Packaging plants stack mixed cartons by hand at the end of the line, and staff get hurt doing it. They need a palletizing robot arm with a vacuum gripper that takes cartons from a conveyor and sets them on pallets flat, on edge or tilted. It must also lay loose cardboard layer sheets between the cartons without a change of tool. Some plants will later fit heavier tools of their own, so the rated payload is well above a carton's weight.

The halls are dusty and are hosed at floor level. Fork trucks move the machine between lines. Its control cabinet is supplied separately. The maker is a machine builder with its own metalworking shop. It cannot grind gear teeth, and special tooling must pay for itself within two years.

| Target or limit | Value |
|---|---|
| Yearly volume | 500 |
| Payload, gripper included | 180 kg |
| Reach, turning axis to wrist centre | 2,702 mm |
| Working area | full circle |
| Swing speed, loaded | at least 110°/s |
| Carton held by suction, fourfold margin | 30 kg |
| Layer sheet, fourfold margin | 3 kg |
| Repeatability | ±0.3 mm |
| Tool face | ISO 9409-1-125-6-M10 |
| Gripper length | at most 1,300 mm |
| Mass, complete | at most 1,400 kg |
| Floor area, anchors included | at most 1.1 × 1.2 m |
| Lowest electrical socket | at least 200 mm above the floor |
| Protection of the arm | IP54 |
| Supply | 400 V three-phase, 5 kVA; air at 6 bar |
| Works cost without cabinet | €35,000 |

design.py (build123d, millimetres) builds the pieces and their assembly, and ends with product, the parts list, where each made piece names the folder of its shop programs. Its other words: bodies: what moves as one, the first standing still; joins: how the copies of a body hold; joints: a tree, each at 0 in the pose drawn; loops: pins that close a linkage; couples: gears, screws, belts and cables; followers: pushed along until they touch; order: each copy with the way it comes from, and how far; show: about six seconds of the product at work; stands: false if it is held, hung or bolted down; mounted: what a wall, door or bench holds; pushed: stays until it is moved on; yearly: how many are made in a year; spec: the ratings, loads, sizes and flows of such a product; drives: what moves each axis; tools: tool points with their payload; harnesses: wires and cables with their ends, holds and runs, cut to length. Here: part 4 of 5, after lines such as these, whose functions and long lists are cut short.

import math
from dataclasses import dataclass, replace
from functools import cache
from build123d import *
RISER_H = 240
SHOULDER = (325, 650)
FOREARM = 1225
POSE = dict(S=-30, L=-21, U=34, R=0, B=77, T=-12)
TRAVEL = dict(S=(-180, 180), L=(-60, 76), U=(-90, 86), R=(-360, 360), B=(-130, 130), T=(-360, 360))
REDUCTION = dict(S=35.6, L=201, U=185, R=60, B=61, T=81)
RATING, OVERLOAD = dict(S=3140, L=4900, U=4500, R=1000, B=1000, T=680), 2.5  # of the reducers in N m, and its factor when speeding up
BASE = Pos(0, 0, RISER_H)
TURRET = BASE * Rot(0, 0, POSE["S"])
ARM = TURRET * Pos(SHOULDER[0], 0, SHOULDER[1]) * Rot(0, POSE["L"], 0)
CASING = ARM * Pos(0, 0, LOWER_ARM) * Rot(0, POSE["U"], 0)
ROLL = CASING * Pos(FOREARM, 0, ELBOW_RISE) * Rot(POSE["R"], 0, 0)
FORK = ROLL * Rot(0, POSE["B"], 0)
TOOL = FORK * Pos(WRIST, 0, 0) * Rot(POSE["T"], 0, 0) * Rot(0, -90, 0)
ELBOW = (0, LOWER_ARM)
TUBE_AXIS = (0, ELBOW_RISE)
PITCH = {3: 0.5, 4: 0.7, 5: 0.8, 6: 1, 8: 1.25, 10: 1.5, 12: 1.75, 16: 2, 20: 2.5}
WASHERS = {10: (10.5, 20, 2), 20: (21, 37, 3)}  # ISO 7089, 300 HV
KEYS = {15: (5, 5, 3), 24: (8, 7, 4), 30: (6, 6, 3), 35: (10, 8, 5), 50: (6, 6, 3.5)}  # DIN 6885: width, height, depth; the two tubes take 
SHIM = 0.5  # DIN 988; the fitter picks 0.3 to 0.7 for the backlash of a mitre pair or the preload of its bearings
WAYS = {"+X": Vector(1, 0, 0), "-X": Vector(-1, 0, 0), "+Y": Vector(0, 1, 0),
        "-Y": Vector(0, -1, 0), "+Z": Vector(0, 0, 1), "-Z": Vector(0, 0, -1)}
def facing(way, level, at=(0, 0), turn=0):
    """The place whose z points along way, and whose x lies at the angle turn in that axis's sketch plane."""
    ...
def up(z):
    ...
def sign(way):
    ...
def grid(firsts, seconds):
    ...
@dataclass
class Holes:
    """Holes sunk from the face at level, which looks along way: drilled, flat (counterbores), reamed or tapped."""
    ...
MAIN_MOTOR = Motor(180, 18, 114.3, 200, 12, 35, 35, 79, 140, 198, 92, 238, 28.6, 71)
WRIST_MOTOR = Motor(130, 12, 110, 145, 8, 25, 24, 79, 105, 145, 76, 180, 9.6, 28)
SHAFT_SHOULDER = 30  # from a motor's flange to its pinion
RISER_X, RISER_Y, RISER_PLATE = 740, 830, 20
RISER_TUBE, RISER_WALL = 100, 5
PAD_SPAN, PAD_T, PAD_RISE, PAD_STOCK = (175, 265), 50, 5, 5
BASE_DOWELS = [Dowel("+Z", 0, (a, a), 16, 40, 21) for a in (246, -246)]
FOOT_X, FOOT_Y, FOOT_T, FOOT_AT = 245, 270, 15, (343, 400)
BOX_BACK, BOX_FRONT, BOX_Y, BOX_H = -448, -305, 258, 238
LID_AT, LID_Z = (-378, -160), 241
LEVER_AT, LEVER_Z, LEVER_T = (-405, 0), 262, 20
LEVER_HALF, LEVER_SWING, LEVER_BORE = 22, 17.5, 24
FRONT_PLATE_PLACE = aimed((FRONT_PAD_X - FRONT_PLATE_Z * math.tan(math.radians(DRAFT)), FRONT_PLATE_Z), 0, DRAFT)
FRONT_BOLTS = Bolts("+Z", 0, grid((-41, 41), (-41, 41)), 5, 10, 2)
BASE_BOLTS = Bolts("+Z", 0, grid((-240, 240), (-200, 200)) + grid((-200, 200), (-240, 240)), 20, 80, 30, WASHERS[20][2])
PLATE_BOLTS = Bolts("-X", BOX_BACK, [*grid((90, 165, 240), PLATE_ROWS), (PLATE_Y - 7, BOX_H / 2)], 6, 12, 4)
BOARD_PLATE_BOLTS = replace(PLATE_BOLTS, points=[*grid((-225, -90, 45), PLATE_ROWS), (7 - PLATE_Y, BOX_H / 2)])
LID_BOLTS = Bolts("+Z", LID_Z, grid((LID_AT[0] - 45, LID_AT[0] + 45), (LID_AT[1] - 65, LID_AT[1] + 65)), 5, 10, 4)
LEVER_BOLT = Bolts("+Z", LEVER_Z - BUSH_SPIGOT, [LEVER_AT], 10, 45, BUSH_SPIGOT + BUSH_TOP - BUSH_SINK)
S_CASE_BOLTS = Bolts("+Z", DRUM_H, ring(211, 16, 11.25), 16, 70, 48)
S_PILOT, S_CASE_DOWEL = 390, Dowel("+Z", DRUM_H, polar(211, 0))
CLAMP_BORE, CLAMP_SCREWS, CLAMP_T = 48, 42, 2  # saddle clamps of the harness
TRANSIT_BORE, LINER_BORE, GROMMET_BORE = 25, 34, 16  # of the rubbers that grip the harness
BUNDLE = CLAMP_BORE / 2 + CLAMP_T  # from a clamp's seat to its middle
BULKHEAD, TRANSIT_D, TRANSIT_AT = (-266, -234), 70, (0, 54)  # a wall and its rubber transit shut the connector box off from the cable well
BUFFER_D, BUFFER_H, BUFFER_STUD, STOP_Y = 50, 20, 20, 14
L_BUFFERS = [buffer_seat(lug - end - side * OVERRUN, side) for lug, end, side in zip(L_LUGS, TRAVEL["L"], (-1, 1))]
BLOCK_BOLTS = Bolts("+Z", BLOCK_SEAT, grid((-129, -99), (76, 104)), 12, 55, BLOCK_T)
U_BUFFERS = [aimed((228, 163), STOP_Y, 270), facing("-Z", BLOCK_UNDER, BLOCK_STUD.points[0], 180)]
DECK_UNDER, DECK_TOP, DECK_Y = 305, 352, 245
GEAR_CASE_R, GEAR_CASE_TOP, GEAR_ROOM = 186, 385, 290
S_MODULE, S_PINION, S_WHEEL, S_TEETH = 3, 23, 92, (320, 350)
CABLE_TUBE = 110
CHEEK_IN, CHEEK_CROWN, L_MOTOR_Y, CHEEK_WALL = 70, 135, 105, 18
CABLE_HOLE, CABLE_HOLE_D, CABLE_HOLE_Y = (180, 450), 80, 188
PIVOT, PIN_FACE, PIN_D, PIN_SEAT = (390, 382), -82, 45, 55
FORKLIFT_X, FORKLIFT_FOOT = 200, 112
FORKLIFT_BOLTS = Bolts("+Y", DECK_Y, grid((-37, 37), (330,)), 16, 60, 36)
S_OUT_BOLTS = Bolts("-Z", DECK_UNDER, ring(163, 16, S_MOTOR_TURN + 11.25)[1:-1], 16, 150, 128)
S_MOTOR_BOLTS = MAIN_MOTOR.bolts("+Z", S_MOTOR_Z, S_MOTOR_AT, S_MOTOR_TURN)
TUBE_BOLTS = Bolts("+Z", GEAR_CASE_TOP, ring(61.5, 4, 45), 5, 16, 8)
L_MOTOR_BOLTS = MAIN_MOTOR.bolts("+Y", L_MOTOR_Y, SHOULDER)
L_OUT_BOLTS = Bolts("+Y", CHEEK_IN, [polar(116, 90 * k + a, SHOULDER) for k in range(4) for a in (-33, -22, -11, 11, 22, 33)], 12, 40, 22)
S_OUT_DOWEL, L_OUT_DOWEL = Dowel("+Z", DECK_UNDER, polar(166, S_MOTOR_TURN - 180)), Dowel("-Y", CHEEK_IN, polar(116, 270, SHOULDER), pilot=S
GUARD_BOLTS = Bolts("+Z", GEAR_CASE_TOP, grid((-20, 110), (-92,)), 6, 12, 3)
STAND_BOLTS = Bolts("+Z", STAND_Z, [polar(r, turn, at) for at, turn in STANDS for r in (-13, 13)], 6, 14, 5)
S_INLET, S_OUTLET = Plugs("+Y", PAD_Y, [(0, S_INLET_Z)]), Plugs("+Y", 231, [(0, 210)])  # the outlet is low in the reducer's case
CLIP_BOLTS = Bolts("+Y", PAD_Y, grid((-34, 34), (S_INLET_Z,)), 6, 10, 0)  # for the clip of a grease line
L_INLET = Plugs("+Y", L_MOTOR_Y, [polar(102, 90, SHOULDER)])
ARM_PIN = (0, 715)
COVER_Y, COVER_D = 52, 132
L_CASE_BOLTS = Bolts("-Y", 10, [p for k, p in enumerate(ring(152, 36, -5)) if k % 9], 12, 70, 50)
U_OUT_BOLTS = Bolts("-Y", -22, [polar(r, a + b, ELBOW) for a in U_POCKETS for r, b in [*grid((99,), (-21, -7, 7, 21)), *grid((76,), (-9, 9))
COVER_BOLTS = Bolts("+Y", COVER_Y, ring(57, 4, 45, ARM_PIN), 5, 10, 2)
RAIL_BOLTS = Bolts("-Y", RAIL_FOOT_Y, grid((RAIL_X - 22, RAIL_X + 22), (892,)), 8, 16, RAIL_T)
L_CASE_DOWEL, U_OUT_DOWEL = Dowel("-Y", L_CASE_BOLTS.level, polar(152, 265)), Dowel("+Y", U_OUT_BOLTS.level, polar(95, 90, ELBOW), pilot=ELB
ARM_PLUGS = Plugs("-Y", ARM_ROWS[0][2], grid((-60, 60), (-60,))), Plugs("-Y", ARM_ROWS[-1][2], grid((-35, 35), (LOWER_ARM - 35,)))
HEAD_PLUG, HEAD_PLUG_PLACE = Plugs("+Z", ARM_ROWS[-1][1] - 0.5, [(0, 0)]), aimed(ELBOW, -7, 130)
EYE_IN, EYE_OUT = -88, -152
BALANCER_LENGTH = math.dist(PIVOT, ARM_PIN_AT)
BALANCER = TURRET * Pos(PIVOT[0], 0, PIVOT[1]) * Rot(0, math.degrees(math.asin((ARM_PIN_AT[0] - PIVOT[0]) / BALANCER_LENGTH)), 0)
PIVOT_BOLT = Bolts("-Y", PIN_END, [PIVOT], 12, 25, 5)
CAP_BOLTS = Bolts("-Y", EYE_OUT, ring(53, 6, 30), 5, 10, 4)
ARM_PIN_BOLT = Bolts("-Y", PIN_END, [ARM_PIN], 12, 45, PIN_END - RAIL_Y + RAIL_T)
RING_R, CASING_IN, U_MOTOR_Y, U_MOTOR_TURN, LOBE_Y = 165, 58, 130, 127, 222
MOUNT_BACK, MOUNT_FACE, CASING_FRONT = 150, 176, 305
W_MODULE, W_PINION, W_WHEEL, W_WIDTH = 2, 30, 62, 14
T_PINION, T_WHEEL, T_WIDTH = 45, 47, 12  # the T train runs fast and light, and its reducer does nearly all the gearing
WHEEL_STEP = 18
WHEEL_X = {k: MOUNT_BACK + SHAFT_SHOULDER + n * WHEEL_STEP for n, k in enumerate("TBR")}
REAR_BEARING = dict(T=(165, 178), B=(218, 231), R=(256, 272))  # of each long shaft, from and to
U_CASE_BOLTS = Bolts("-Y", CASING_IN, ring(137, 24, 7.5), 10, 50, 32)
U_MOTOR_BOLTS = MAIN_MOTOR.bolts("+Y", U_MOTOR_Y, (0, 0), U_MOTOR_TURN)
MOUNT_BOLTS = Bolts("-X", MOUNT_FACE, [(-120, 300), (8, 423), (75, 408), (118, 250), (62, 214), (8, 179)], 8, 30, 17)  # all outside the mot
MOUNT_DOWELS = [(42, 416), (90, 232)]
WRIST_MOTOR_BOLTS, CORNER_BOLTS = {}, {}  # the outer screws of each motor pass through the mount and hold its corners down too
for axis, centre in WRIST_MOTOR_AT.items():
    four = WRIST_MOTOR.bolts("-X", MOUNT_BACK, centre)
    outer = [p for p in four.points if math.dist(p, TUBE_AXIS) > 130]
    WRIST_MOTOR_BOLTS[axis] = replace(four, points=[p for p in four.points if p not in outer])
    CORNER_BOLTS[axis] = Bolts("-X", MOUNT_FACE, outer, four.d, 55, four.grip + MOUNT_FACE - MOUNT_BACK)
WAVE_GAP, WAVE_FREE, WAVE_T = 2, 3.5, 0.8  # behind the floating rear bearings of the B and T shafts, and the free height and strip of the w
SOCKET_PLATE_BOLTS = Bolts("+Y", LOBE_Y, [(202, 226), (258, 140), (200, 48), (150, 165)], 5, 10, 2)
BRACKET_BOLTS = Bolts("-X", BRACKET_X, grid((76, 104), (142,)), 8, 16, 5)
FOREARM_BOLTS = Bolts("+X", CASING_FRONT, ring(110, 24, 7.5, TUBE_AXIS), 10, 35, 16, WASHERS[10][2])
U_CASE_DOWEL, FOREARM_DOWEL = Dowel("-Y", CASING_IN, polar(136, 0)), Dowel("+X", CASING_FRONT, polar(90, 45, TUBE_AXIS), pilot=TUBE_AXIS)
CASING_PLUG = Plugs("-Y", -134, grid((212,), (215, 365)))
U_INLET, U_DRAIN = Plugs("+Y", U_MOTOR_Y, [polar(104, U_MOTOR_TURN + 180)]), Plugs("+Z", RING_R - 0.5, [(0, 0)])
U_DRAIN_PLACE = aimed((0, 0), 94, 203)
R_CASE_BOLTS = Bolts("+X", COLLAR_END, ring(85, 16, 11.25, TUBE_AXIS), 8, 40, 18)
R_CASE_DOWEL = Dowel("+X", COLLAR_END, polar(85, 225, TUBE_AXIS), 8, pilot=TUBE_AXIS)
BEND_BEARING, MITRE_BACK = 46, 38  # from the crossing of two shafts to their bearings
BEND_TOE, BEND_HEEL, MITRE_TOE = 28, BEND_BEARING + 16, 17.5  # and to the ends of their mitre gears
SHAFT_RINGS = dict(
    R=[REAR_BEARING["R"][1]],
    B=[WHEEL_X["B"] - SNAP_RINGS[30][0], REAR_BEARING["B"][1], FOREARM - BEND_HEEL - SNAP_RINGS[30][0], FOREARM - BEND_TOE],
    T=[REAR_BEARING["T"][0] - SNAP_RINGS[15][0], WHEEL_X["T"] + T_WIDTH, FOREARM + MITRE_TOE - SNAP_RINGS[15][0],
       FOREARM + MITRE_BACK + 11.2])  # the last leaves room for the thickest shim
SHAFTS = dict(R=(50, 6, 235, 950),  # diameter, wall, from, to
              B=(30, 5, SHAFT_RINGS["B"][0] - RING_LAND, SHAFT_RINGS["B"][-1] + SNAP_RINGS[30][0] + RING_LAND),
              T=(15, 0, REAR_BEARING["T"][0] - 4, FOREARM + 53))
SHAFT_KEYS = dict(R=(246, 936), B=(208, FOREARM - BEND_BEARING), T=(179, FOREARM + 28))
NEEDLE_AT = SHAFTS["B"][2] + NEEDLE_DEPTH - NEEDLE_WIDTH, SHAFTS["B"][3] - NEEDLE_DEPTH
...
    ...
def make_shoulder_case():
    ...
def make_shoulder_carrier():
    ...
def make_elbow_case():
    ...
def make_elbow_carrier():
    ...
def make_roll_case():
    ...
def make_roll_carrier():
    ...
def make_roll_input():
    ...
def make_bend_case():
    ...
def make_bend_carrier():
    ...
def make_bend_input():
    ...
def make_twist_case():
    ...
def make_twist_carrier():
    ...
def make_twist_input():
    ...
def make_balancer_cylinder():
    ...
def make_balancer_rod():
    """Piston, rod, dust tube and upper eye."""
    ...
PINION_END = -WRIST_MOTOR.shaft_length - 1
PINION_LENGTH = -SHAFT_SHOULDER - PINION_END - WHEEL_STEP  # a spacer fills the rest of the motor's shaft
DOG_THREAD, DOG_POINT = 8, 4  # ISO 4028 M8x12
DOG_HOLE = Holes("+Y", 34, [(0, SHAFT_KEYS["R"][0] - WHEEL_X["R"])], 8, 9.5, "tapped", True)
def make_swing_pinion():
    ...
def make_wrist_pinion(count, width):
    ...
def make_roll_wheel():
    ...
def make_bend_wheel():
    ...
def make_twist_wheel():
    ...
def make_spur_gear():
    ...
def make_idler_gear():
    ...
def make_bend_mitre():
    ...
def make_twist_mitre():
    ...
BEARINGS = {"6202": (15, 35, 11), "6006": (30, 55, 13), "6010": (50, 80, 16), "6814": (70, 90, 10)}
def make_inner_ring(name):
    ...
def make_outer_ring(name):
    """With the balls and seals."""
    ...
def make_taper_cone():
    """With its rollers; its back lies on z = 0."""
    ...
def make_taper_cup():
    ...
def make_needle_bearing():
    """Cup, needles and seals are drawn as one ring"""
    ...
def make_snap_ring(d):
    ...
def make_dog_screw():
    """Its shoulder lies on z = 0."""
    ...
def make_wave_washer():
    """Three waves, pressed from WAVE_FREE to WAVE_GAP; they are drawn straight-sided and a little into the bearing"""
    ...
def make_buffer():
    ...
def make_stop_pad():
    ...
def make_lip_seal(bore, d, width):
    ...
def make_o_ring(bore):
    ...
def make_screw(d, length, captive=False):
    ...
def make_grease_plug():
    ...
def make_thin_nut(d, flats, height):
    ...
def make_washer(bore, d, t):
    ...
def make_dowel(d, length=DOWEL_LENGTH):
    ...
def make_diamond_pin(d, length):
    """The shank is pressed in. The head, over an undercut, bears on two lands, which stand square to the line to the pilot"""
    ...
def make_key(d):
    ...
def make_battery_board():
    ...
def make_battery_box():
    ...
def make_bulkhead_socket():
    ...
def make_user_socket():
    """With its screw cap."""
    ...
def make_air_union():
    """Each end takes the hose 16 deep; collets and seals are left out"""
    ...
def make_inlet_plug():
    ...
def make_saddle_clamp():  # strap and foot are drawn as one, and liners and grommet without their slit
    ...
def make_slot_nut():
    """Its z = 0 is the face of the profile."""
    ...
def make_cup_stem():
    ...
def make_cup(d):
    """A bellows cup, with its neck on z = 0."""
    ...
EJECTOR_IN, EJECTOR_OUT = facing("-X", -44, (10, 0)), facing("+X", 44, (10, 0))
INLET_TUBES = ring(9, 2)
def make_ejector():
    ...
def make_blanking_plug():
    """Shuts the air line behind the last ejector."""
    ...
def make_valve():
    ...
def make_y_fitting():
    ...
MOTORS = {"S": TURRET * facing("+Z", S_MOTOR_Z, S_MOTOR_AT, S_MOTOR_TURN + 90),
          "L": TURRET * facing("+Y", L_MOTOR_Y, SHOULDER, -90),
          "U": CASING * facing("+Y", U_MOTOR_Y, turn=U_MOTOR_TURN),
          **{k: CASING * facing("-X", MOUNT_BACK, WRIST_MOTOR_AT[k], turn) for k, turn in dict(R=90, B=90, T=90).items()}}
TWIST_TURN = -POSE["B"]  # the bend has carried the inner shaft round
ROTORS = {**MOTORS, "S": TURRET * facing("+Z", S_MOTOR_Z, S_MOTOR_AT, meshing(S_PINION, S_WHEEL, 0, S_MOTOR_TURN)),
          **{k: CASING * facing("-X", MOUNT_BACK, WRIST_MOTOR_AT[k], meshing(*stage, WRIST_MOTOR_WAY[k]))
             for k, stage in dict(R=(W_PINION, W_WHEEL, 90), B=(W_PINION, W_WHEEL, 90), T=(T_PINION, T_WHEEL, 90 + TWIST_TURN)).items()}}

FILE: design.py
SHAFT_LINE = CASING * facing("+X", 0, TUBE_AXIS, 90)  # z runs along the forearm, and the keys point up
CROSS_LINES = ROLL * facing("+Y", 0, turn=-POSE["B"]), FORK * facing("+Y", 0, (COUNTER_X, 0))
CARTRIDGES = ROLL * facing("+Y", 0), CROSS_LINES[1]
TWIST_LINE = SHAFT_LINE * Rot(0, 0, TWIST_TURN)
IDLER_LINE = FORK * facing("+Y", 0, (IDLER_X, 0), 180 / SPUR_TEETH)
BEND_LINES = ROLL * facing("-X", 0, turn=90), ROLL * facing("-Y", 0)
TWIST_INPUT = FORK * facing("+X", COUNTER_X, turn=90)
FORKLIFTS = [TURRET * Rot(0, 0, turn) * Pos(x, 0, 0) for turn, x in grid((0, 180), (-FORKLIFT_X, FORKLIFT_X))]
PINS = TURRET * facing("-Y", PIN_FACE, PIVOT), ARM * facing("-Y", PIN_FACE, ARM_PIN)
SOCKETS = [BASE * facing("-X", BACK_PLATE, at) for at in (POWER_SOCKET, SIGNAL_SOCKET)]
BUS_PLACE = BASE * facing("-X", BACK_PLATE, BUS_SOCKET)
TRANSIT = BASE * facing("+X", BULKHEAD[0], TRANSIT_AT)
LEVER = BASE * facing("+Z", LEVER_Z, LEVER_AT)
STOP_PADS = [LEVER * facing(way, sign(way) * LEVER_HALF, (90, LEVER_T / 2)) for way in ("+Y", "-Y")]
BUFFERS = [*[TURRET * seat for seat in L_BUFFERS], *[CASING * seat for seat in U_BUFFERS]]
FEET = [Pos(a * FOOT_AT[0], b * FOOT_AT[1], FOOT_T / 2) * Rot(90 - 90 * b, 90 - 90 * a, 0) * up(-FOOT_T / 2) for a, b in grid((-1, 1), (-1, 1))]
USER_PLACES = [CASING * facing("+Y", LOBE_Y + 2, at) for at in USER_SOCKETS]
UNIONS = BASE * facing("-X", BACK_PLATE, AIR_INLET), CASING * facing("+Y", LOBE_Y + 2, AIR_OUTLET)
INLET_PLUG = BASE * facing("-X", BACK_PLATE, SPARE_INLET)
UNION_NUTS = [place * up(-5 - plate.t) for place, plate in zip((*UNIONS, INLET_PLUG), (CONNECTOR_PLATE, USER_PLATE, CONNECTOR_PLATE))]
GROMMET = TURRET * facing("+Y", CABLE_HOLE_Y, CABLE_HOLE)
BATTERY = BASE * facing("+Z", LID_BOLTS.under_head, LID_AT)
EJECTORS = [TOOL * Pos(x, BEAM, z) for x, z in EJECTOR_BOLTS.points]
VALVE = TOOL * Pos(VALVE_X, 0, BEAM_TOP)
RISER_LEVELS = FOOT_T + RISER_TUBE / 2, FOOT_T + 1.5 * RISER_TUBE

# Screws are class 12.9, on thread locker; covers and flanges without an O-ring lie on liquid sealant
SCREWED = {  # each screwed joint: its body, its frames, its screws
    "base": ("base", [BASE], BASE_BOLTS), "connector plate": ("base", [BASE], PLATE_BOLTS), "lid": ("base", [BASE], LID_BOLTS),
    "battery": ("base", [BASE], BATTERY_BOLTS), "sockets": ("base", [BASE], SOCKET_BOLTS), "board": ("base", [BASE], BOARD_BOLTS),
    "board plate": ("base", [BASE], BOARD_PLATE_BOLTS), "blank cover": ("base", [BASE], BLANK_BOLTS), "entry cover": ("base", [BASE], ENTRY_BOLTS),
    "earth": ("base", [BASE], EARTH_BOLT), "lever": ("base", [BASE], LEVER_BOLT), "S case": ("base", [BASE], S_CASE_BOLTS),
    "front plate": ("base", [BASE * FRONT_PLATE_PLACE], FRONT_BOLTS), "clip": ("turret", [TURRET], CLIP_BOLTS), "pivot cap": ("balancer cylinder", [BALANCER], CAP_BOLTS),
    "S carrier": ("turret", [TURRET], S_OUT_BOLTS), "S motor": ("turret", [TURRET], S_MOTOR_BOLTS), "tube": ("turret", [TURRET], TUBE_BOLTS),
    "L motor": ("turret", [TURRET], L_MOTOR_BOLTS), "L carrier": ("turret", [TURRET], L_OUT_BOLTS), "guard": ("turret", [TURRET], GUARD_BOLTS),
    "stands": ("turret", [TURRET], STAND_BOLTS), "forklift": ("turret", FORKLIFTS, FORKLIFT_BOLTS), "pivot": ("turret", [TURRET], PIVOT_BOLT),
    "L case": ("lower arm", [ARM], L_CASE_BOLTS), "U carrier": ("lower arm", [ARM], U_OUT_BOLTS), "arm cover": ("lower arm", [ARM], COVER_BOLTS),
    "rail": ("lower arm", [ARM], RAIL_BOLTS), "arm pin": ("lower arm", [ARM], ARM_PIN_BOLT),
    "U case": ("upper arm", [CASING], U_CASE_BOLTS), "U motor": ("upper arm", [CASING], U_MOTOR_BOLTS), "mount": ("upper arm", [CASING], MOUNT_BOLTS),
    **{f"{k} motor": ("upper arm", [CASING], bolts) for k, bolts in WRIST_MOTOR_BOLTS.items()},
    **{f"{k} corners": ("upper arm", [CASING], bolts) for k, bolts in CORNER_BOLTS.items()},
    "user plate": ("upper arm", [CASING], SOCKET_PLATE_BOLTS), "bracket": ("upper arm", [CASING], BRACKET_BOLTS),
    "stop block": ("upper arm", [CASING], BLOCK_BOLTS),
    "motor guard": ("upper arm", [CASING], MOTOR_GUARD_BOLTS), "forearm": ("upper arm", [CASING], FOREARM_BOLTS), "R case": ("upper arm", [CASING], R_CASE_BOLTS),
    "R carrier": ("wrist", [ROLL], R_OUT_BOLTS), "nose": ("wrist", [ROLL], NOSE_BOLTS), "B carrier": ("wrist", [ROLL], B_OUT_BOLTS),
    "trunnion": ("wrist", [ROLL], TRUNNION_BOLTS),
    "B case": ("fork", [FORK], B_CASE_BOLTS), "round cover": ("fork", [FORK], DRUM_BOLTS), "counter": ("fork", [FORK], COUNTER_BOLTS),
    "idler": ("fork", [FORK], IDLER_BOLT), "gear cover": ("fork", [FORK], SIDE_BOLTS), "T case": ("fork", [FORK], T_CASE_BOLTS),
    "flange": ("tool", [TOOL], FLANGE_BOLTS), "adapter": ("tool", [TOOL], TOOL_BOLTS), "post top": ("tool", [TOOL], POST_TOP_BOLTS),
    "post foot": ("tool", [TOOL], POST_FOOT_BOLTS), "top plate": ("tool", [TOOL], TOP_PLATE_BOLTS), "straps": ("tool", [TOOL], STRAP_BOLTS),
    "hangers": ("tool", STATIONS, HANGER_BOLT), "discs": ("tool", DISC_PLACES, DISC_BOLTS), "ejectors": ("tool", [TOOL], EJECTOR_BOLTS),
    "valve": ("tool", [TOOL], VALVE_BOLTS), "sun gear": ("T cross", CROSS_LINES[:1], CROSS_BOLT), "counter gear": ("T counter", CROSS_LINES[1:], CROSS_BOLT),
    "trunnion mitre": ("T cross", CROSS_LINES[:1], TOE_BOLT), "counter mitre": ("T counter", CROSS_LINES[1:], TOE_BOLT),
    "input mitre": ("T input", [TWIST_INPUT], TOE_BOLT),
    **{f"{k} pinion": (f"{k} rotor", [ROTORS[k]], shaft_bolt(MAIN_MOTOR if k == "S" else WRIST_MOTOR)) for k in "SRBT"},
    **{f"{body} clamps": (body, places, CLAMP_BOLTS) for body, places in CLAMPS.items()}}
DOWELLED = {  # each dowelled joint: its body, its frame, its dowel, and the copy in which that is tight
    "S case": ("base", BASE, S_CASE_DOWEL, "Base-1"), "S carrier": ("turret", TURRET, S_OUT_DOWEL, "Swing carrier-1"),
    "L carrier": ("turret", TURRET, L_OUT_DOWEL, "Turret-1"), "L case": ("lower arm", ARM, L_CASE_DOWEL, "Shoulder case-1"),
    "U carrier": ("lower arm", ARM, U_OUT_DOWEL, "Lower arm-1"), "U case": ("upper arm", CASING, U_CASE_DOWEL, "Elbow casing-1"),
    "forearm": ("upper arm", CASING, FOREARM_DOWEL, "Elbow casing-1"), "R case": ("upper arm", CASING, R_CASE_DOWEL, "Forearm-1"),
    "R carrier": ("wrist", ROLL, R_OUT_DOWEL, "Roll carrier-1"), "B carrier": ("wrist", ROLL, B_OUT_DOWEL, "Wrist body-1"),
    "B case": ("fork", FORK, B_CASE_DOWEL, "Tilting housing-1"), "T case": ("fork", FORK, T_CASE_DOWEL, "Tilting housing-1"),
    "flange": ("tool", TOOL, FLANGE_DOWEL, "Twist carrier-1"),
    "front pad": ("base", BASE, BASE_DOWELS[0], "Riser pad-1"), "rear pad": ("base", BASE, BASE_DOWELS[1], "Riser pad-3")}
# Each reducer and gear case has a grease inlet and an outlet.
PLUGS = [(body, frame * place) for body, frame, patterns in (
    ("base", BASE, [S_OUTLET]), ("turret", TURRET, [S_INLET, L_INLET]), ("lower arm", ARM, ARM_PLUGS), ("lower arm", ARM * HEAD_PLUG_PLACE, [HEAD_PLUG]),
    ("upper arm", CASING, [CASING_PLUG, U_INLET, *R_PLUGS]), ("upper arm", CASING * U_DRAIN_PLACE, [U_DRAIN]), ("wrist", ROLL, WRIST_PLUGS),
    ("fork", FORK, [COVER_PLUGS, B_INLET, B_OUTLET, *BRIDGE_PLUGS, *T_PLUGS]))
    for plugs in patterns for place in plugs.places()]
SLOT_NUTS = [frame * facing(bolts.way, bolts.level, p) for joint in ("top plate", "valve", "ejectors", "straps", "hangers")
             for _, frames, bolts in [SCREWED[joint]] for frame in frames for p in bolts.points]


def screws(d, length, captive=False):
    return [frame * place * make_screw(d, length, captive) for _, frames, bolts in SCREWED.values() if (bolts.d, bolts.length) == (d, length)
            for frame in frames for place in bolts.places()]


def dowels(d, make):
    return [frame * dowel.place() * make(d, dowel.length) for _, frame, dowel, _ in DOWELLED.values() if dowel.d == d]


def key_place(line, d, z):
    return line * Pos(d / 2 - KEYS[d][2], 0, z)


FLIP = Rot(180, 0, 0)
MITRE_LINES = [TWIST_LINE * up(FOREARM), *CROSS_LINES, TWIST_INPUT]
SMALL_KEYS = [(TWIST_LINE, SHAFT_KEYS["T"]), *[(line, CROSS_KEYS) for line in CROSS_LINES], (TWIST_INPUT, CROSS_KEYS[:1])]
SMALL_BEARINGS = [IDLER_LINE * up(80), TWIST_LINE * up(FOREARM + MITRE_BACK)]

TAPER_BEARINGS = [line * place for line in CROSS_LINES for place in (up(MITRE_BACK), up(SIDE_FLOOR) * FLIP)]
SMALL_SHIMS = [*[line * up(MITRE_BACK - SHIM) for line in MITRE_LINES], *[line * up(COLLAR[1]) for line in CROSS_LINES]]
END_WASHERS = [*[line * up(SPUR_Y[1]) for line in CROSS_LINES], IDLER_LINE * up(91), *[line * up(MITRE_TOE) * FLIP for line in MITRE_LINES[1:]]]
RING_PLACES = {50: [SHAFT_LINE * up(z) for z in SHAFT_RINGS["R"]], 15: [TWIST_LINE * up(z) for z in SHAFT_RINGS["T"]],
               30: [*[SHAFT_LINE * up(z) for z in SHAFT_RINGS["B"]], BEND_LINES[1] * up(BEND_TOE) * FLIP]}
SPACERS = [ROTORS["R"] * up(PINION_END + PINION_LENGTH), *[ROTORS[k] * up(PINION_END) for k in "BT"]]
WHEEL_BEARINGS = [SHAFT_LINE * up(REAR_BEARING[k][0]) for k in "BT"]
WAVE_WASHERS = [WHEEL_BEARINGS[0] * up(13 + WAVE_GAP) * FLIP, WHEEL_BEARINGS[1] * up(-WAVE_GAP)]
LARGE_BEARINGS = [SHAFT_LINE * up(REAR_BEARING["R"][0]), *[line * up(BEND_BEARING) for line in BEND_LINES]]
O_RINGS = [*[place * up(0.9) for place in MOTORS.values()], TURRET * facing("-Y", CHEEK_IN - 0.9, SHOULDER), ARM * facing("+Y", U_OUT_BOLTS.level + 0.9, ELBOW)]

if __name__ == "__main__":
    assembly = Compound(children=[
        up(RISER_H - PAD_RISE - RISER_PLATE) * make_riser_top(),  # Riser top-1
        *[Rot(0, 0, a) * Pos(0, (RISER_TUBE - RISER_Y) / 2, z) * make_riser_front_tube() for z, a in grid(RISER_LEVELS, (0, 180))],  # Riser front tube
        *[Rot(0, 0, a) * Pos(0, (RISER_TUBE - RISER_X) / 2, z) * make_riser_side_tube() for z, a in grid(RISER_LEVELS, (90, 270))],  # Riser side tube
        *[place * make_riser_foot() for place in FEET],  # Riser foot
        *[BASE * Rot(0, 0, 90 * k) * make_riser_pad() for k in range(4)],  # Riser pad
        *dowels(16, make_dowel),  # Base dowel
        BASE * make_base(),  # Base-1
        *[BASE * place * up(-BASE_BOLTS.washer) * make_washer(*WASHERS[20]) for place in BASE_BOLTS.places()],  # Base washer
        BASE * FRONT_PLATE_PLACE * make_front_plate(),  # Front plate-1
        TRANSIT * make_washer(TRANSIT_BORE, TRANSIT_D + 6, BULKHEAD[1] - BULKHEAD[0]),  # Cable transit-1
        BASE * facing("+X", BACK_PLATE) * make_connector_plate(),  # Connector plate-1
        BASE * facing("+X", BACK_PLATE) * make_board_plate(),  # Board plate-1
        BASE * facing("-X", BACK_PLATE, BLANK_AT) * make_blank_cover(),  # Blank cover-1
        BASE * facing("-X", BACK_PLATE, ENTRY_AT) * make_entry_cover(),  # Entry cover-1
        INLET_PLUG * make_inlet_plug(),  # Inlet plug-1
        SOCKETS[0] * make_bulkhead_socket(),  # Power socket-1
        SOCKETS[1] * make_bulkhead_socket(),  # Signal socket-1
        BUS_PLACE * make_user_socket(),  # Base bus socket-1
        *[BASE * facing("+X", BACK_PLATE, at) * make_washer(3, 4.2, BOARD_RISE) for at in STANDOFFS],  # Standoff
        BASE * facing("+X", BOARD_BOLTS.level, BOARD_AT) * make_battery_board(),  # Battery board-1
        BASE * up(LID_Z) * make_battery_lid(),  # Battery lid-1
        BATTERY * make_battery_box(),  # Battery box-1
        LEVER * make_stop_lever(),  # Stop lever-1
        *[place * make_stop_pad() for place in STOP_PADS],  # Stop pad
        LEVER * make_lever_bush(),  # Lever bush-1
        BASE * make_swing_case(),  # Swing case-1
        TURRET * make_swing_carrier(),  # Swing carrier-1
        TURRET * make_swing_centre_gear(),  # Swing centre gear-1
        TURRET * up(S_TEETH[1] - 12) * make_lip_seal(CABLE_TUBE, 130, 12),  # Tube seal-1
        TURRET * up(DECK_UNDER - 0.9) * make_o_ring(296),  # Swing O-ring-1
        TURRET * make_turret(),  # Turret-1
        TURRET * make_guide_tube(),  # Guide tube-1
        CASING * make_stop_block(),  # Stop block-1
        *[place * make_buffer() for place in BUFFERS],  # Buffer
        *dowels(10, make_diamond_pin),  # Link dowel
        *dowels(8, make_diamond_pin),  # Wrist dowel
        *[place * make_forklift_bracket() for place in FORKLIFTS],  # Forklift bracket
        TURRET * facing("+Z", GEAR_CASE_TOP, turn=90) * make_cable_guard(),  # Cable guard-1
        *[place * make_clamp_stand() for place in STAND_PLACES],  # Clamp stand
        *[place * make_saddle_clamp() for place in CLAMP_PLACES],  # Saddle clamp
        *[place * facing("+Y", -16, (0, BUNDLE)) * make_washer(LINER_BORE, CLAMP_BORE + 0.4, 32) for place in CLAMP_PLACES],  # Clamp liner
        GROMMET * make_washer(GROMMET_BORE, CABLE_HOLE_D + 0.6, 32),  # Grommet-1
        *[MOTORS[k] * make_main_stator() for k in "SLU"],  # Main stator
        *[ROTORS[k] * make_main_rotor() for k in "SLU"],  # Main rotor
        *[MOTORS[k] * make_main_brake() for k in "SLU"],  # Main brake
        *[MOTORS[k] * make_main_encoder() for k in "SLU"],  # Main encoder
        *[place * make_o_ring(118) for place in O_RINGS],  # O-ring
        TURRET * facing("-Y", CHEEK_IN - 0.9, L_INLET.points[0]) * make_o_ring(10),  # Port O-ring-1
        ROTORS["S"] * make_swing_pinion(),  # Swing pinion-1
        ROTORS["S"] * up(PINION_END - 4) * make_washer(13.5, 44, 4),  # Swing pinion washer-1
        TURRET * make_shoulder_carrier(),  # Shoulder carrier-1
        ARM * make_shoulder_case(),  # Shoulder case-1
        ROTORS["L"] * make_input_gear(),  # Shoulder input-1
        ARM * make_lower_arm(),  # Lower arm-1
        ARM * facing("+Y", COVER_Y, ARM_PIN) * make_arm_cover(),  # Arm cover-1
        *[place * make_grease_plug() for _, place in PLUGS],  # Grease plug
        *[place * make_balancer_pin() for place in PINS],  # Balancer pin
        BALANCER * make_balancer_cylinder(),  # Balancer cylinder-1
        BALANCER * up(BALANCER_LENGTH) * make_balancer_rod(),  # Balancer rod-1
        PINS[0] * up(PIN_TOP) * make_keeper(),  # Keeper-1
        BALANCER * facing("-Y", EYE_OUT) * make_pivot_cap(),  # Pivot cap-1
        PINS[1] * up(PIN_TOP) * make_rail_spacer(),  # Rail spacer-1
        RAIL_PLACE * make_harness_rail(),  # Harness rail-1
        ARM * make_elbow_carrier(),  # Elbow carrier-1
        CASING * make_elbow_case(),  # Elbow case-1
        ROTORS["U"] * make_input_gear(),  # Elbow input-1
        CASING * make_elbow_casing(),  # Elbow casing-1
        CASING * facing("-Y", LOBE_Y + 2) * make_user_plate(),  # User plate-1
        USER_PLACES[0] * make_user_socket(),  # Fieldbus socket-1
        *[place * make_user_socket() for place in USER_PLACES[1:]],  # User socket
        *[place * up(-6 - t) * make_thin_nut(20, 24, 6) for place, t in (*grid(USER_PLACES, (USER_PLATE.t,)), (BUS_PLACE, CONNECTOR_PLATE.t))],  # Socket nut
        *[place * make_air_union() for place in UNIONS],  # Air union
        *[place * make_thin_nut(UNION_THREAD, UNION_FLATS, 5) for place in UNION_NUTS],  # Union nut
        BRACKET_PLACE * make_cable_bracket(),  # Cable bracket-1
        BRACKET_PLACE * up(BRACKET_T) * make_motor_guard(),  # Motor guard-1
        CASING * make_motor_mount(),  # Motor mount-1
        *[CASING * facing("+X", MOUNT_FACE - 10, at) * make_dowel(8) for at in MOUNT_DOWELS],  # Mount dowel
        *[MOTORS[k] * make_wrist_stator() for k in "RBT"],  # Wrist stator
        *[ROTORS[k] * make_wrist_rotor() for k in "RBT"],  # Wrist rotor
        *[MOTORS[k] * make_wrist_brake() for k in "RBT"],  # Wrist brake
        *[MOTORS[k] * make_wrist_encoder() for k in "RBT"],  # Wrist encoder
        ROTORS["R"] * up(PINION_END) * make_wrist_pinion(W_PINION, W_WIDTH),  # End pinion-1
        ROTORS["B"] * up(PINION_END + WHEEL_STEP) * make_wrist_pinion(W_PINION, W_WIDTH),  # Middle pinion-1
        ROTORS["T"] * up(-SHAFT_SHOULDER) * FLIP * make_wrist_pinion(T_PINION, T_WIDTH),  # Twist pinion-1
        *[place * make_pinion_spacer() for place in SPACERS],  # Pinion spacer
        *[ROTORS[k] * up(PINION_END - 3) * make_washer(9, 28, 3) for k in "RBT"],  # Pinion washer
        SHAFT_LINE * up(WHEEL_X["R"]) * make_roll_wheel(),  # Roll wheel-1
        SHAFT_LINE * up(WHEEL_X["B"]) * make_bend_wheel(),  # Bend wheel-1
        TWIST_LINE * up(WHEEL_X["T"]) * make_twist_wheel(),  # Twist wheel-1
        SHAFT_LINE * make_roll_shaft(),  # Roll shaft-1
        SHAFT_LINE * make_bend_shaft(),  # Bend shaft-1
        TWIST_LINE * make_twist_shaft(),  # Twist shaft-1
        *[SHAFT_LINE * up(z) * make_needle_bearing() for z in NEEDLE_AT],  # Needle bearing
        *[place * make_snap_ring(50) for place in RING_PLACES[50]],  # Snap ring 50
        *[place * make_snap_ring(30) for place in RING_PLACES[30]],  # Snap ring 30
        *[place * make_snap_ring(15) for place in RING_PLACES[15]],  # Snap ring 15
        SHAFT_LINE * facing("+Y", SHAFTS["R"][0] / 2, (0, SHAFT_KEYS["R"][0])) * make_dog_screw(),  # Dog screw-1
        SHAFT_LINE * up(REAR_BEARING["T"][1]) * make_washer(30.1, 42, 2),  # Hub washer-1
        *[key_place(SHAFT_LINE, SHAFTS[k][0], z) * make_key(30) for k in "RB" for z in SHAFT_KEYS[k]],  # Key 6
        *[key_place(line, 15, z) * make_key(15) for line, keys in SMALL_KEYS for z in keys],  # Key 5
        *[place * make_inner_ring("6202") for place in SMALL_BEARINGS],  # Inner ring 6202
        *[place * make_outer_ring("6202") for place in SMALL_BEARINGS],  # Outer ring 6202
        *[place * make_taper_cone() for place in TAPER_BEARINGS],  # Inner ring 30202
        *[place * make_taper_cup() for place in TAPER_BEARINGS],  # Outer ring 30202
        *[place * make_inner_ring("6010") for place in LARGE_BEARINGS],  # Inner ring 6010
        *[place * make_outer_ring("6010") for place in LARGE_BEARINGS],  # Outer ring 6010
        *[place * make_inner_ring("6006") for place in WHEEL_BEARINGS],  # Inner ring 6006
        *[place * make_outer_ring("6006") for place in WHEEL_BEARINGS],  # Outer ring 6006
        *[place * make_wave_washer() for place in WAVE_WASHERS],  # Wave washer
        CARTRIDGES[0] * up(SIDE_FLOOR - 10) * make_inner_ring("6814"),  # Inner ring 6814-1
        CARTRIDGES[0] * up(SIDE_FLOOR - 10) * make_outer_ring("6814"),  # Outer ring 6814-1
        CARTRIDGES[0] * up(SIDE_IN + 0.5) * make_lip_seal(70, 85, 7),  # Trunnion seal-1
        CASING * make_forearm(),  # Forearm-1
        CASING * make_roll_case(),  # Roll case-1
        ROLL * make_roll_carrier(),  # Roll carrier-1
        SHAFT_LINE * make_roll_input(),  # Roll input-1
        ROLL * make_wrist_body(),  # Wrist body-1
        ROLL * facing("+X", 0) * make_bearing_sleeve(),  # Bearing sleeve-1
        ROLL * facing("+X", 0) * make_nose_cap(),  # Nose cap-1
        *[line * make_bend_mitre() for line in BEND_LINES],  # Bend mitre
        *[line * make_twist_mitre() for line in MITRE_LINES],  # Twist mitre
        *[line * up(BEND_BEARING - SHIM) * make_washer(50.1, 62, SHIM) for line in BEND_LINES],  # Large shim
        *[place * make_washer(15.1, 21, SHIM) for place in SMALL_SHIMS],  # Small shim
        ROLL * make_bend_carrier(),  # Bend carrier-1
        FORK * make_bend_case(),  # Bend case-1
        BEND_LINES[1] * make_bend_input(),  # Bend input-1
        FORK * make_tilting_housing(),  # Tilting housing-1
        FORK * facing("-Y", DRUM_FACE) * make_round_cover(),  # Round cover-1
        FORK * make_gear_cover(),  # Gear cover-1
        *[place * make_cartridge() for place in CARTRIDGES],  # Cartridge
        *[line * make_cross_shaft() for line in CROSS_LINES],  # Cross shaft
        *[line * make_spur_gear() for line in CROSS_LINES],  # Spur gear
        IDLER_LINE * make_idler_gear(),  # Idler gear-1
        IDLER_LINE * make_idler_pin(),  # Idler pin-1
        *[place * make_washer(6.4, 18, 1.6) for place in END_WASHERS],  # End washer
        BASE * facing("+X", BOX_BACK, EARTH_AT) * make_washer(4.3, 8, EARTH_WASHER),  # Earth lock washer-1
        FORK * make_twist_case(),  # Twist case-1
        TOOL * make_twist_carrier(),  # Twist carrier-1
        TWIST_INPUT * make_twist_input(),  # Twist input-1
        TOOL * make_tool_flange(),  # Tool flange-1
        TOOL * facing("+Z", -10, TOOL_DOWEL[0]) * make_dowel(10),  # Tool dowel-1
        TOOL * make_adapter(),  # Adapter-1
        TOOL * make_post(),  # Post-1
        TOOL * make_top_plate(),  # Top plate-1
        TOOL * up(UPPER_SLOT) * make_beam(),  # Beam-1
        TOOL * Pos(LOWER_SHIFT, -BEAM / 2, BEAM_TOP - 2 * BEAM) * Rot(90, 0, 0) * make_beam(),  # Beam-2
        *[TOOL * facing("-Y", -BEAM, (x, 0)) * make_strap() for x in STRAP_X],  # Strap
        *[place * make_slot_nut() for place in SLOT_NUTS],  # Slot nut
        *[place * make_hanger() for place in HANGER_PLACES],  # Hanger
        *[place * make_front_disc() for place in DISC_PLACES[:6]],  # Front disc
        *[place * make_rear_disc() for place in DISC_PLACES[6:]],  # Rear disc
        *[place * make_cup_stem() for place in STEM_PLACES],  # Cup stem
        *[place * up(DISC_T) * make_thin_nut(10, 16, 5) for place in STEM_PLACES],  # Stem nut
        *[place * up(-STEM_OUT) * make_cup(50) for place in STEM_PLACES[:18]],  # Large cup
        *[place * up(-STEM_OUT) * make_cup(22) for place in STEM_PLACES[18:]],  # Small cup
        *[place * make_ejector() for place in EJECTORS],  # Ejector
        EJECTORS[-1] * EJECTOR_OUT * make_blanking_plug(),  # Blanking plug-1
        VALVE * make_valve(),  # Valve-1
        *[VALVE * Pos(*at, VALVE_H - 10) * make_washer(6.5, 10, INLET_H) for at in INLET_TUBES],  # Inlet tube
        VALVE * up(VALVE_H - 10 + INLET_H) * make_y_fitting(),  # Y fitting-1
        *screws(3, 6),  # Screw M3x6
        *screws(4, 6),  # Screw M4x6
        *screws(4, 8),  # Screw M4x8
        *screws(5, 10),  # Screw M5x10
        *screws(5, 16),  # Screw M5x16
        *screws(5, 30),  # Screw M5x30
        *screws(6, 10),  # Screw M6x10
        *screws(6, 12),  # Screw M6x12
        *screws(6, 14),  # Screw M6x14
        *screws(6, 16),  # Screw M6x16
        *screws(6, 25),  # Screw M6x25
        *screws(6, 30),  # Screw M6x30
        *screws(8, 16),  # Screw M8x16
        *screws(8, 20),  # Screw M8x20
        *screws(8, 25),  # Screw M8x25
        *screws(8, 30),  # Screw M8x30
        *screws(8, 40),  # Screw M8x40
        *screws(8, 55),  # Screw M8x55
        *screws(8, 80),  # Screw M8x80
        *screws(10, 30),  # Screw M10x30
        *screws(10, 35, captive=True),  # Screw M10x35
        *screws(10, 45),  # Screw M10x45
        *screws(10, 50),  # Screw M10x50
        *screws(12, 25),  # Screw M12x25
        *screws(12, 35),  # Screw M12x35
        *screws(12, 40),  # Screw M12x40
        *screws(12, 45),  # Screw M12x45
        *screws(12, 55),  # Screw M12x55
        *screws(12, 70),  # Screw M12x70
        *screws(16, 60),  # Screw M16x60
        *screws(16, 70),  # Screw M16x70
        *screws(16, 150),  # Screw M16x150
        *screws(20, 80),  # Screw M20x80
    ])


# ---------------------------------------------------------------- pieces
BLUE, WHITE, BLACK, YELLOW = "#0f62b8 paint", "#dcdcd8 paint", "#1c1d20 paint", "#dfac55 paint"
STEEL, SHEET, SHAFTING = "mild steel S235", "steel DC01", "hardened shaft steel"
STRONG_STEEL = "structural steel S355"
IRON, CAST_ALU, ALU, ALU_SHEET = "ductile iron", "aluminium A356", "aluminium 6061-T6", "aluminium 5052-H32"


def made(material, finish, *names):
    return {name: {"folder": name.lower().replace(" ", "_"), "material": material, "finish": finish} for name in names}


def unit(bought, material, parts):
    """The parts of one bought unit, each with its finish, its grams and its tapped holes."""
    return {name: {"bought": bought, "material": material, "finish": finish, "grams": grams,
                   **({"threads": [t for hole in holes for t in (hole.threads() if isinstance(hole, Holes) else [hole])]} if holes else {})}
            for name, (finish, grams, *holes) in parts.items()}


def ground_gear(name, module, count, width, bore, grams, *holes):
    return unit(f"spur gear with hub, case hardened, flanks ground to ISO 1328 grade 5, module {module}, {count} teeth, face {width}, bore {bore}",
                "steel", {name: ("steel", grams, *holes)})


def male(d, pitch, start, end):
    return {"male": True, "d": d, "pitch": pitch, "from": [0, 0, start], "to": [0, 0, end]}


def copies(name, *numbers):
    return [f"{name}-{k}" for k in numbers]


def every(name, count, first=1):
    return copies(name, *range(first, first + count))


def screw_finish(bolts):
    if bolts in (BASE_BOLTS, FORKLIFT_BOLTS):
        return "blackened steel"
    return "#0b3f7c paint" if bolts.d in (8, 10, 12) and bolts is not LEVER_BOLT or bolts is S_CASE_BOLTS else "zinc steel"


def screw_names():
    names, counts = {}, {}
    for joint, (_, frames, bolts) in SCREWED.items():
        size, count = f"Screw M{bolts.d}x{bolts.length}", len(frames) * len(bolts.points)
        names[joint] = every(size, count, counts.get(size, 0) + 1)
        counts[size] = counts.get(size, 0) + count
    return names


SCREWS = screw_names()
DOWELS = {joint: f"{name}-{k}" for name, d in (("Link dowel", 10), ("Wrist dowel", 8), ("Base dowel", 16))
          for k, joint in enumerate([joint for joint in DOWELLED if DOWELLED[joint][2].d == d], 1)}
MOTOR_NAME = "AC servo motor 400 V {} kW, {} N m, to 4,000 rpm, with 24 V brake and absolute encoder"
REDUCER_NAME = {k: "hollow " * (k in "SR") + f"cycloidal reducer {RATING[k]:,} N m, {REDUCTION[k]}:1" for k in POSE}
PIECES = {
    **made("cast iron", BLUE, "Base"),
    **made(IRON, BLUE, "Turret", "Lower arm", "Elbow casing", "Wrist body", "Tilting housing"),
    **made(IRON, YELLOW, "Forklift bracket"),
    **made(CAST_ALU, BLUE, "Forearm", "Gear cover"),
    **made(ALU, BLUE, "Motor mount", "Round cover", "Nose cap", "Pivot cap"),
    **made(STEEL, WHITE, "Riser top", "Riser front tube", "Riser side tube", "Riser foot"), **made(STRONG_STEEL, WHITE, "Riser pad"),
    **made(STEEL, BLUE, "Battery lid"), **made(SHEET, BLUE, "Arm cover", "User plate", "Front plate"),
    **made(SHEET, BLACK, "Blank cover"), **made(SHEET, "#8b8f8e paint", "Entry cover"),
    **made(STRONG_STEEL, BLACK, "Cable guard", "Clamp stand", "Harness rail", "Cable bracket"),
    **made(STRONG_STEEL, "#3c3d42 paint", "Motor guard"), **made(STRONG_STEEL, "zinc steel", "Stop lever", "Hanger"),
    **made(STEEL, "zinc steel", "Connector plate", "Board plate", "Keeper", "Rail spacer", "Bearing sleeve"), **made("steel C45", "zinc steel", "Guide tube"),
    **made("steel C45", "blackened steel", "Balancer pin", "Lever bush", "Idler pin", "Cartridge", "Cross shaft", "Pinion spacer"),
    **made("steel C45", BLUE, "Stop block"),
    **made("steel C45", "brass", "Tool flange"),  # zinc with a yellow passivation
    **made(SHAFTING, "steel", "Roll shaft", "Bend shaft", "Twist shaft"),
    **made(ALU, "aluminium", "Adapter", "Post", "Top plate"),
    **made("aluminium 6063-T6", "aluminium", "Beam"),
    **made(ALU_SHEET, "aluminium", "Strap"),
    **made(ALU_SHEET, "#77777a paint", "Front disc"), **made(ALU_SHEET, "#4a4b4f paint", "Rear disc"),
    **made("FR4", "green plastic", "Battery board"),
    **unit(MOTOR_NAME.format(4.5, MAIN_MOTOR.rated), "steel", {
        "Main stator": (BLACK, 12000), "Main rotor": ("steel", 7000, shaft_bolt(MAIN_MOTOR).tapped()), "Main brake": (BLACK, 4200), "Main encoder": (BLACK, 400)}),
    **unit(MOTOR_NAME.format(1.5, WRIST_MOTOR.rated), "steel", {
        "Wrist stator": (BLACK, 5000), "Wrist rotor": ("steel", 2600, shaft_bolt(WRIST_MOTOR).tapped()), "Wrist brake": (BLACK, 1900), "Wrist encoder": (BLACK, 300)}),
    **unit(REDUCER_NAME["S"], "steel", {
        "Swing case": (BLUE, 33000, S_OUTLET.tapped()), "Swing carrier": (BLUE, 47000), "Swing centre gear": ("steel", 9000)}),
    **unit(REDUCER_NAME["L"], "steel", {
        "Shoulder case": (BLUE, 20000, L_CASE_BOLTS.tapped()), "Shoulder carrier": ("steel", 36000, L_OUT_BOLTS.tapped()), "Shoulder input": ("steel", 1000)}),
    **unit(REDUCER_NAME["U"], "steel", {
        "Elbow case": ("steel", 13000), "Elbow carrier": ("steel", 31000, U_OUT_BOLTS.tapped()), "Elbow input": ("steel", 1000)}),
    **unit(REDUCER_NAME["R"], "steel", {
        "Roll case": (BLUE, 4700, *[plug.tapped() for plug in R_PLUGS]), "Roll carrier": (BLUE, 7500, R_OUT_BOLTS.tapped()), "Roll input": ("steel", 900)}),
    **unit(REDUCER_NAME["B"], "steel", {
        "Bend case": (BLUE, 4300, B_OUTLET.tapped(), B_CASE_BOLTS.tapped(B_FLANGE_T)), "Bend carrier": ("steel", 6200), "Bend input": ("steel", 750)}),
    **unit(REDUCER_NAME["T"], "steel", {
        "Twist case": (BLUE, 3900, *[plug.tapped() for plug in T_PLUGS]), "Twist carrier": ("steel", 3300, FLANGE_BOLTS.tapped()),
        "Twist input": ("steel", 180, TOE_BOLT.tapped())}),

    **unit("gas spring 28 kN, stroke 250, with charging valve and two bushed eyes", "steel", {
        "Balancer cylinder": (BLUE, 17000, CAP_BOLTS.tapped()), "Balancer rod": (BLUE, 8000)}),
    **unit(f"input gear sold for the swing axis's centre gear, case hardened, flanks ground, module {S_MODULE}, {S_PINION} teeth, bore 35 H7", "steel",
           {"Swing pinion": ("steel", 1010)}),
    **ground_gear("End pinion", W_MODULE, W_PINION, W_WIDTH, "24 H7", 365), **ground_gear("Middle pinion", W_MODULE, W_PINION, W_WIDTH, "24 H7", 365),
    **ground_gear("Twist pinion", W_MODULE, T_PINION, T_WIDTH, "24 H7", 670), **ground_gear("Twist wheel", W_MODULE, T_WHEEL, T_WIDTH, "15 H7", 690),
    **ground_gear("Roll wheel", W_MODULE, W_WHEEL, W_WIDTH, "50 H7 stepped to 55 G7", 1380, DOG_HOLE),
    **ground_gear("Bend wheel", W_MODULE, W_WHEEL, W_WIDTH, "30 H7", 1270), **ground_gear("Spur gear", SPUR_MODULE, SPUR_TEETH, W_WIDTH, "15 H7", 260),
    **ground_gear("Idler gear", SPUR_MODULE, SPUR_TEETH, W_WIDTH, "30 stepped to 35 N7", 170),
    **unit("drawn cup needle bearing HK1516-2RS 15x21x16, sealed and greased, to 9,500 rpm", "steel", {"Needle bearing": ("steel", 15)}),
    **{f"Snap ring {d}": {"bought": f"snap ring for shafts WR{d}", "material": "spring steel", "finish": "blackened steel", "grams": grams, "flexible": True}
       for d, grams in ((15, 0.8), (30, 2.6), (50, 4.3))},
    **unit("set screw with dog point ISO 4028 M8x12", "steel", {"Dog screw": ("blackened steel", 3, male(8, PITCH[8], DOG_THREAD, 0))}),
    **unit("shim washer DIN 988 30x42x2", "steel", {"Hub washer": ("steel", 11)}),
    **unit("hardened mitre gear, module 3, 22 teeth, bore 30 H7", "steel", {"Bend mitre": ("steel", 440)}),
    **unit("hardened mitre gear, module 2.5, 18 teeth, bore 15 H7", "steel", {"Twist mitre": ("steel", 135)}),
    "Inner ring 6202": {"bought": "BEARING 6202"}, "Outer ring 6202": {"bought": "BEARING 6202"},
    **{name: piece for size, grams in (("6006", 120), ("6010", 260), ("6814", 140)) for name, piece in unit(
        "sealed ball bearing {} {}x{}x{}".format(size, *BEARINGS[size]), "steel",
        {f"Inner ring {size}": ("steel", 0.35 * grams), f"Outer ring {size}": ("steel", 0.65 * grams)}).items()},
    **unit("taper roller bearing 30202 15x35x11.75", "steel", {"Inner ring 30202": ("steel", 33), "Outer ring 30202": ("steel", 21)}),
    "Wave washer": {"bought": f"wave spring washer 48x54.5x{WAVE_T} for bearing 6006, free height {WAVE_FREE}", "material": "spring steel", "finish": "steel",
                    "grams": 3, "flexible": True},
    **unit("shim washer DIN 988 15x21x0.5", "steel", {"Small shim": ("steel", 0.7)}), **unit("shim washer DIN 988 50x62x0.5", "steel", {"Large shim": ("steel", 4)}),
    **unit("rubber buffer 50x20, 90 Shore A, with stud M10", "rubber NBR", {"Buffer": ("black rubber", 85, male(10, 1.5, 0, -BUFFER_STUD))}),
    **unit("self-adhesive buffer pad 60x20x8, 90 Shore A", "rubber NBR", {"Stop pad": ("black rubber", 12)}),
    **unit("shaft lip seal DIN 3760 110x130x12", "rubber NBR", {"Tube seal": ("black rubber", 70)}),
    **unit("shaft lip seal DIN 3760 70x85x7", "rubber NBR", {"Trunnion seal": ("black rubber", 22)}),
    "O-ring": {"bought": "ORING 118x3"}, "Swing O-ring": {"bought": "ORING 296x3"}, "Port O-ring": {"bought": "ORING 10x3"},
    **unit("parallel key DIN 6885 A 6x6x18", "steel", {"Key 6": ("steel", 5)}), **unit("parallel key DIN 6885 A 5x5x18", "steel", {"Key 5": ("steel", 3)}),
    **unit("washer DIN 440 M12", "steel", {"Swing pinion washer": ("zinc steel", 43)}), **unit("washer DIN 440 M8", "steel", {"Pinion washer": ("zinc steel", 13)}),
    **unit("washer ISO 7093 M6", "steel", {"End washer": ("zinc steel", 3)}),
    **unit("toothed lock washer DIN 6798 M4", "steel", {"Earth lock washer": ("zinc steel", 0.2)}),
    "Mount dowel": {"bought": "ISO2338 8x20"}, "Tool dowel": {"bought": "ISO2338 10x20"}, "Grease plug": {"bought": "ISO4026 M8x10"},
    **unit("diamond locating pin 10x22, hardened and ground, press-fit shank p6", "steel", {"Link dowel": ("steel", 10)}),
    **unit("diamond locating pin 8x22, hardened and ground, press-fit shank p6", "steel", {"Wrist dowel": ("steel", 6.5)}),
    "Base dowel": {"bought": "ISO2338 16x40"},
    "Base washer": {"bought": "ISO7089 M20", "finish": "blackened steel"},
    "Standoff": {"bought": "STANDOFF M3x12"}, "Stem nut": {"bought": "ISO4035 M10x1"},
    **{f"Screw M{b.d}x{b.length}": {"bought": f"ISO4762 M{b.d}x{b.length}", "finish": screw_finish(b)} for _, _, b in SCREWED.values()},
    **unit("socket head screw M10x35 with captive hardened washer, ISO 10644", "steel", {
        "Screw M10x35": (screw_finish(FOREARM_BOLTS), 35, male(10, 1.5, -FOREARM_BOLTS.washer, -FOREARM_BOLTS.length))}),
    **unit("heavy-duty bulkhead socket 24 B, 500 V, modular: 12 crimp contacts of 40 A, 24 of 16 A, and earth", "aluminium", {"Power socket": ("light grey paint", 420)}),
    **unit("heavy-duty bulkhead socket 24 B, 40 crimp contacts, 250 V 10 A", "aluminium", {"Signal socket": ("light grey paint", 360)}),
    **unit("panel battery box with lithium pack 3.6 V 8 Ah and its fuse", "ABS", {"Battery box": ("black plastic", 140)}),
    **unit("fieldbus feed-through socket M20, 5 poles, with cap and M12 socket behind", "aluminium", {
        "Fieldbus socket": ("#c8323a plastic", 50, male(20, 1.5, 0, -16)), "Base bus socket": ("black plastic", 50, male(20, 1.5, 0, -16))}),
    **unit("round feed-through socket M20, 8 poles, with cap and M12 socket behind", "aluminium", {"User socket": ("black plastic", 50, male(20, 1.5, 0, -16))}),
    **unit("lock nut M20x1.5", "brass", {"Socket nut": ("nickel", 9, {**male(20, 1.5, 0, 6), "male": False})}),
    **unit("push-in bulkhead union M16x1 for 8 mm hose, 10 bar", "brass", {"Air union": ("nickel", 40, male(UNION_THREAD, 1, 0, -13))}),
    **unit("hexagon screw plug M16x1", "brass", {"Inlet plug": ("nickel", 32, male(UNION_THREAD, 1, 0, -10))}),
    **unit("lock nut M16x1", "brass", {"Union nut": ("nickel", 5, {**male(UNION_THREAD, 1, 0, 5), "male": False})}),
    **unit("saddle cable clamp 48", "steel", {"Saddle clamp": ("zinc steel", 150)}),
    **unit("split clamp liner 48x34", "rubber EPDM", {"Clamp liner": ("black rubber", 34)}),
    **unit("split cable grommet 80x16", "rubber EPDM", {"Grommet": ("black rubber", 175)}),
    **unit("split cable transit 70x25 with sealing gel, IP65", "rubber EPDM", {"Cable transit": ("black rubber", 125)}),
    **unit("slot nut 8, M6", "steel", {"Slot nut": ("zinc steel", 11, Holes("+Z", -2, [(0, 0)], 6, 8.5))}),
    **unit("suction cup stem M10x1 with barbed nipple and push-in fitting 6, self-closing when its cup is uncovered", "brass",
           {"Cup stem": ("nickel", 30, male(10, 1, 0, 16))}),
    **unit("bellows suction cup 50", "silicone", {"Large cup": ("#9c1f2c rubber", 9)}), **unit("bellows suction cup 22", "silicone", {"Small cup": ("#7c1a22 rubber", 3)}),
    **unit("vacuum ejector -85 kPa with four suction ports", "PA6", {"Ejector": ("black plastic", 70)}),
    **unit("solenoid air valve 3/2, 6 bar, 24 V 2 W, with M8 socket", "PA6", {"Valve": ("black plastic", 110)}),
    **unit("push-in blanking plug", "PA6", {"Blanking plug": ("black plastic", 1)}),
    **unit("nylon air tube 10x6.5", "PA6", {"Inlet tube": ("#2b9be0 plastic", 7)}), **unit("push-in Y fitting 12 to 10", "PA6", {"Y fitting": ("black plastic", 30)})}

# ---------------------------------------------------------------- bodies, joints and drives
RISER = ["Riser top-1", *every("Riser front tube", 4), *every("Riser side tube", 4), *every("Riser foot", 4), *every("Riser pad", 4)]


def motor_case(kind, k):
    return [f"{kind} {part}-{k}" for part in ("stator", "brake", "encoder")]


BODIES = {
    "base": [*RISER, "Base-1"],
    "stop lever": ["Stop lever-1", *every("Stop pad", 2)],
    "turret": ["Turret-1", "Swing carrier-1", "Swing O-ring-1", "Guide tube-1", *every("Forklift bracket", 4), "Cable guard-1", *every("Clamp stand", 4),
               *every("Saddle clamp", 4), *every("Clamp liner", 4), "Grommet-1", *motor_case("Main", 1), *motor_case("Main", 2),
               *copies("O-ring", 1, 2, 7), "Port O-ring-1", "Shoulder carrier-1", "Balancer pin-1", "Keeper-1", *every("Buffer", 2)],
    "lower arm": ["Lower arm-1", "Shoulder case-1", "Elbow carrier-1", "O-ring-8", "Arm cover-1", "Balancer pin-2", "Rail spacer-1",
                  "Harness rail-1", *every("Saddle clamp", 2, 5), *every("Clamp liner", 2, 5)],
    "upper arm": ["Elbow casing-1", "Elbow case-1", *motor_case("Main", 3), *[c for k in (1, 2, 3) for c in motor_case("Wrist", k)], *every("O-ring", 4, 3), "Motor mount-1",
                  *every("Mount dowel", 2), "Forearm-1", "Roll case-1", "User plate-1", "Fieldbus socket-1", *every("User socket", 2), *every("Socket nut", 3), "Air union-2",
                  "Union nut-2", "Cable bracket-1", "Motor guard-1", *every("Saddle clamp", 2, 7), *every("Clamp liner", 2, 7),
                  "Outer ring 6010-1", "Outer ring 6006-2", "Wave washer-2", "Stop block-1", *copies("Buffer", 3, 4)],
    "wrist": ["Wrist body-1", "Roll carrier-1", "Bearing sleeve-1", "Nose cap-1", "Bend carrier-1", "Cartridge-1", "Inner ring 6814-1",
              *copies("Outer ring 6010", 2, 3), "Outer ring 6202-2", *every("Outer ring 30202", 2)],
    "fork": ["Tilting housing-1", "Bend case-1", "Round cover-1", "Gear cover-1", "Cartridge-2", "Twist case-1", "Idler pin-1", "End washer-3", "Trunnion seal-1",
             "Outer ring 6814-1", *every("Outer ring 30202", 2, 3), "Inner ring 6202-1"],
    "tool": ["Tool flange-1", "Twist carrier-1", "Tool dowel-1", "Adapter-1", "Post-1", "Top plate-1", *every("Beam", 2), *every("Strap", 4), *every("Slot nut", len(SLOT_NUTS)),
             *every("Hanger", 12), *every("Front disc", 6), *every("Rear disc", 6), *every("Cup stem", 24), *every("Stem nut", 24), *every("Large cup", 18),
             *every("Small cup", 6), *every("Ejector", 6), "Blanking plug-1", "Valve-1", *every("Inlet tube", 2), "Y fitting-1"],
    "balancer cylinder": ["Balancer cylinder-1", "Pivot cap-1"], "balancer rod": ["Balancer rod-1"],
    "S rotor": ["Main rotor-1", "Swing pinion-1", "Swing pinion washer-1"], "S centre gear": ["Swing centre gear-1", "Tube seal-1"],
    "L rotor": ["Main rotor-2", "Shoulder input-1"], "U rotor": ["Main rotor-3", "Elbow input-1"],
    "R rotor": ["Wrist rotor-1", "End pinion-1", "Pinion spacer-1", "Pinion washer-1"],
    "B rotor": ["Wrist rotor-2", "Middle pinion-1", "Pinion spacer-2", "Pinion washer-2"],
    "T rotor": ["Wrist rotor-3", "Twist pinion-1", "Pinion spacer-3", "Pinion washer-3"],
    "R shaft": ["Roll shaft-1", "Roll wheel-1", "Roll input-1", *copies("Key 6", 1, 2), "Inner ring 6010-1", "Outer ring 6006-1", "Wave washer-1",
                "Snap ring 50-1", "Dog screw-1"],
    "B shaft": ["Bend shaft-1", "Bend wheel-1", "Bend mitre-1", *every("Needle bearing", 2), *copies("Key 6", 3, 4), "Inner ring 6006-1", "Inner ring 6010-2",
                "Large shim-1", *every("Snap ring 30", 4)],
    "T shaft": ["Twist shaft-1", "Twist wheel-1", "Twist mitre-1", *copies("Key 5", 1, 2), "Inner ring 6006-2", "Inner ring 6202-2", "Small shim-1",
                "Hub washer-1", *every("Snap ring 15", 4)],
    "B input": ["Bend input-1", "Bend mitre-2", "Inner ring 6010-3", "Large shim-2", "Snap ring 30-5"],
    "T cross": ["Cross shaft-1", "Twist mitre-2", "Spur gear-1", *copies("End washer", 1, 4), *copies("Key 5", 3, 4), *every("Inner ring 30202", 2),
                *copies("Small shim", 2, 5)],
    "T idler": ["Idler gear-1", "Outer ring 6202-1"],
    "T counter": ["Cross shaft-2", "Twist mitre-3", "Spur gear-2", *copies("End washer", 2, 5), *copies("Key 5", 5, 6), *every("Inner ring 30202", 2, 3),
                  *copies("Small shim", 3, 6)],
    "T input": ["Twist input-1", "Twist mitre-4", "Small shim-4", "Key 5-7", "End washer-6"]}
for joint, (body, _, _) in SCREWED.items():
    BODIES[body] += SCREWS[joint]
for joint, (body, *_) in DOWELLED.items():
    BODIES[body].append(DOWELS[joint])
for k, (body, _) in enumerate(PLUGS, 1):
    BODIES[body].append(f"Grease plug-{k}")


def at(frame, x=0, y=0, z=0):
    return [round(v, 4) for v in (frame * Pos(x, y, z)).position]


def along(frame, way):
    return [round(v, 7) for v in (frame * Pos(WAYS.get(way, way))).position - frame.position]


def hinge(name, on, moves, frame, way="+Z", **more):
    if name in TRAVEL:
        more["range"] = [end - POSE[name] for end in TRAVEL[name]]
    return {"name": name, "type": "hinge", "on": on, "moves": moves, "at": at(frame), "axis": along(frame, way), **more}


def couple(follows, drive, ratio, *between, **more):
    return {"follows": follows, "drive": drive, "ratio": ratio, "between": list(between), **more}
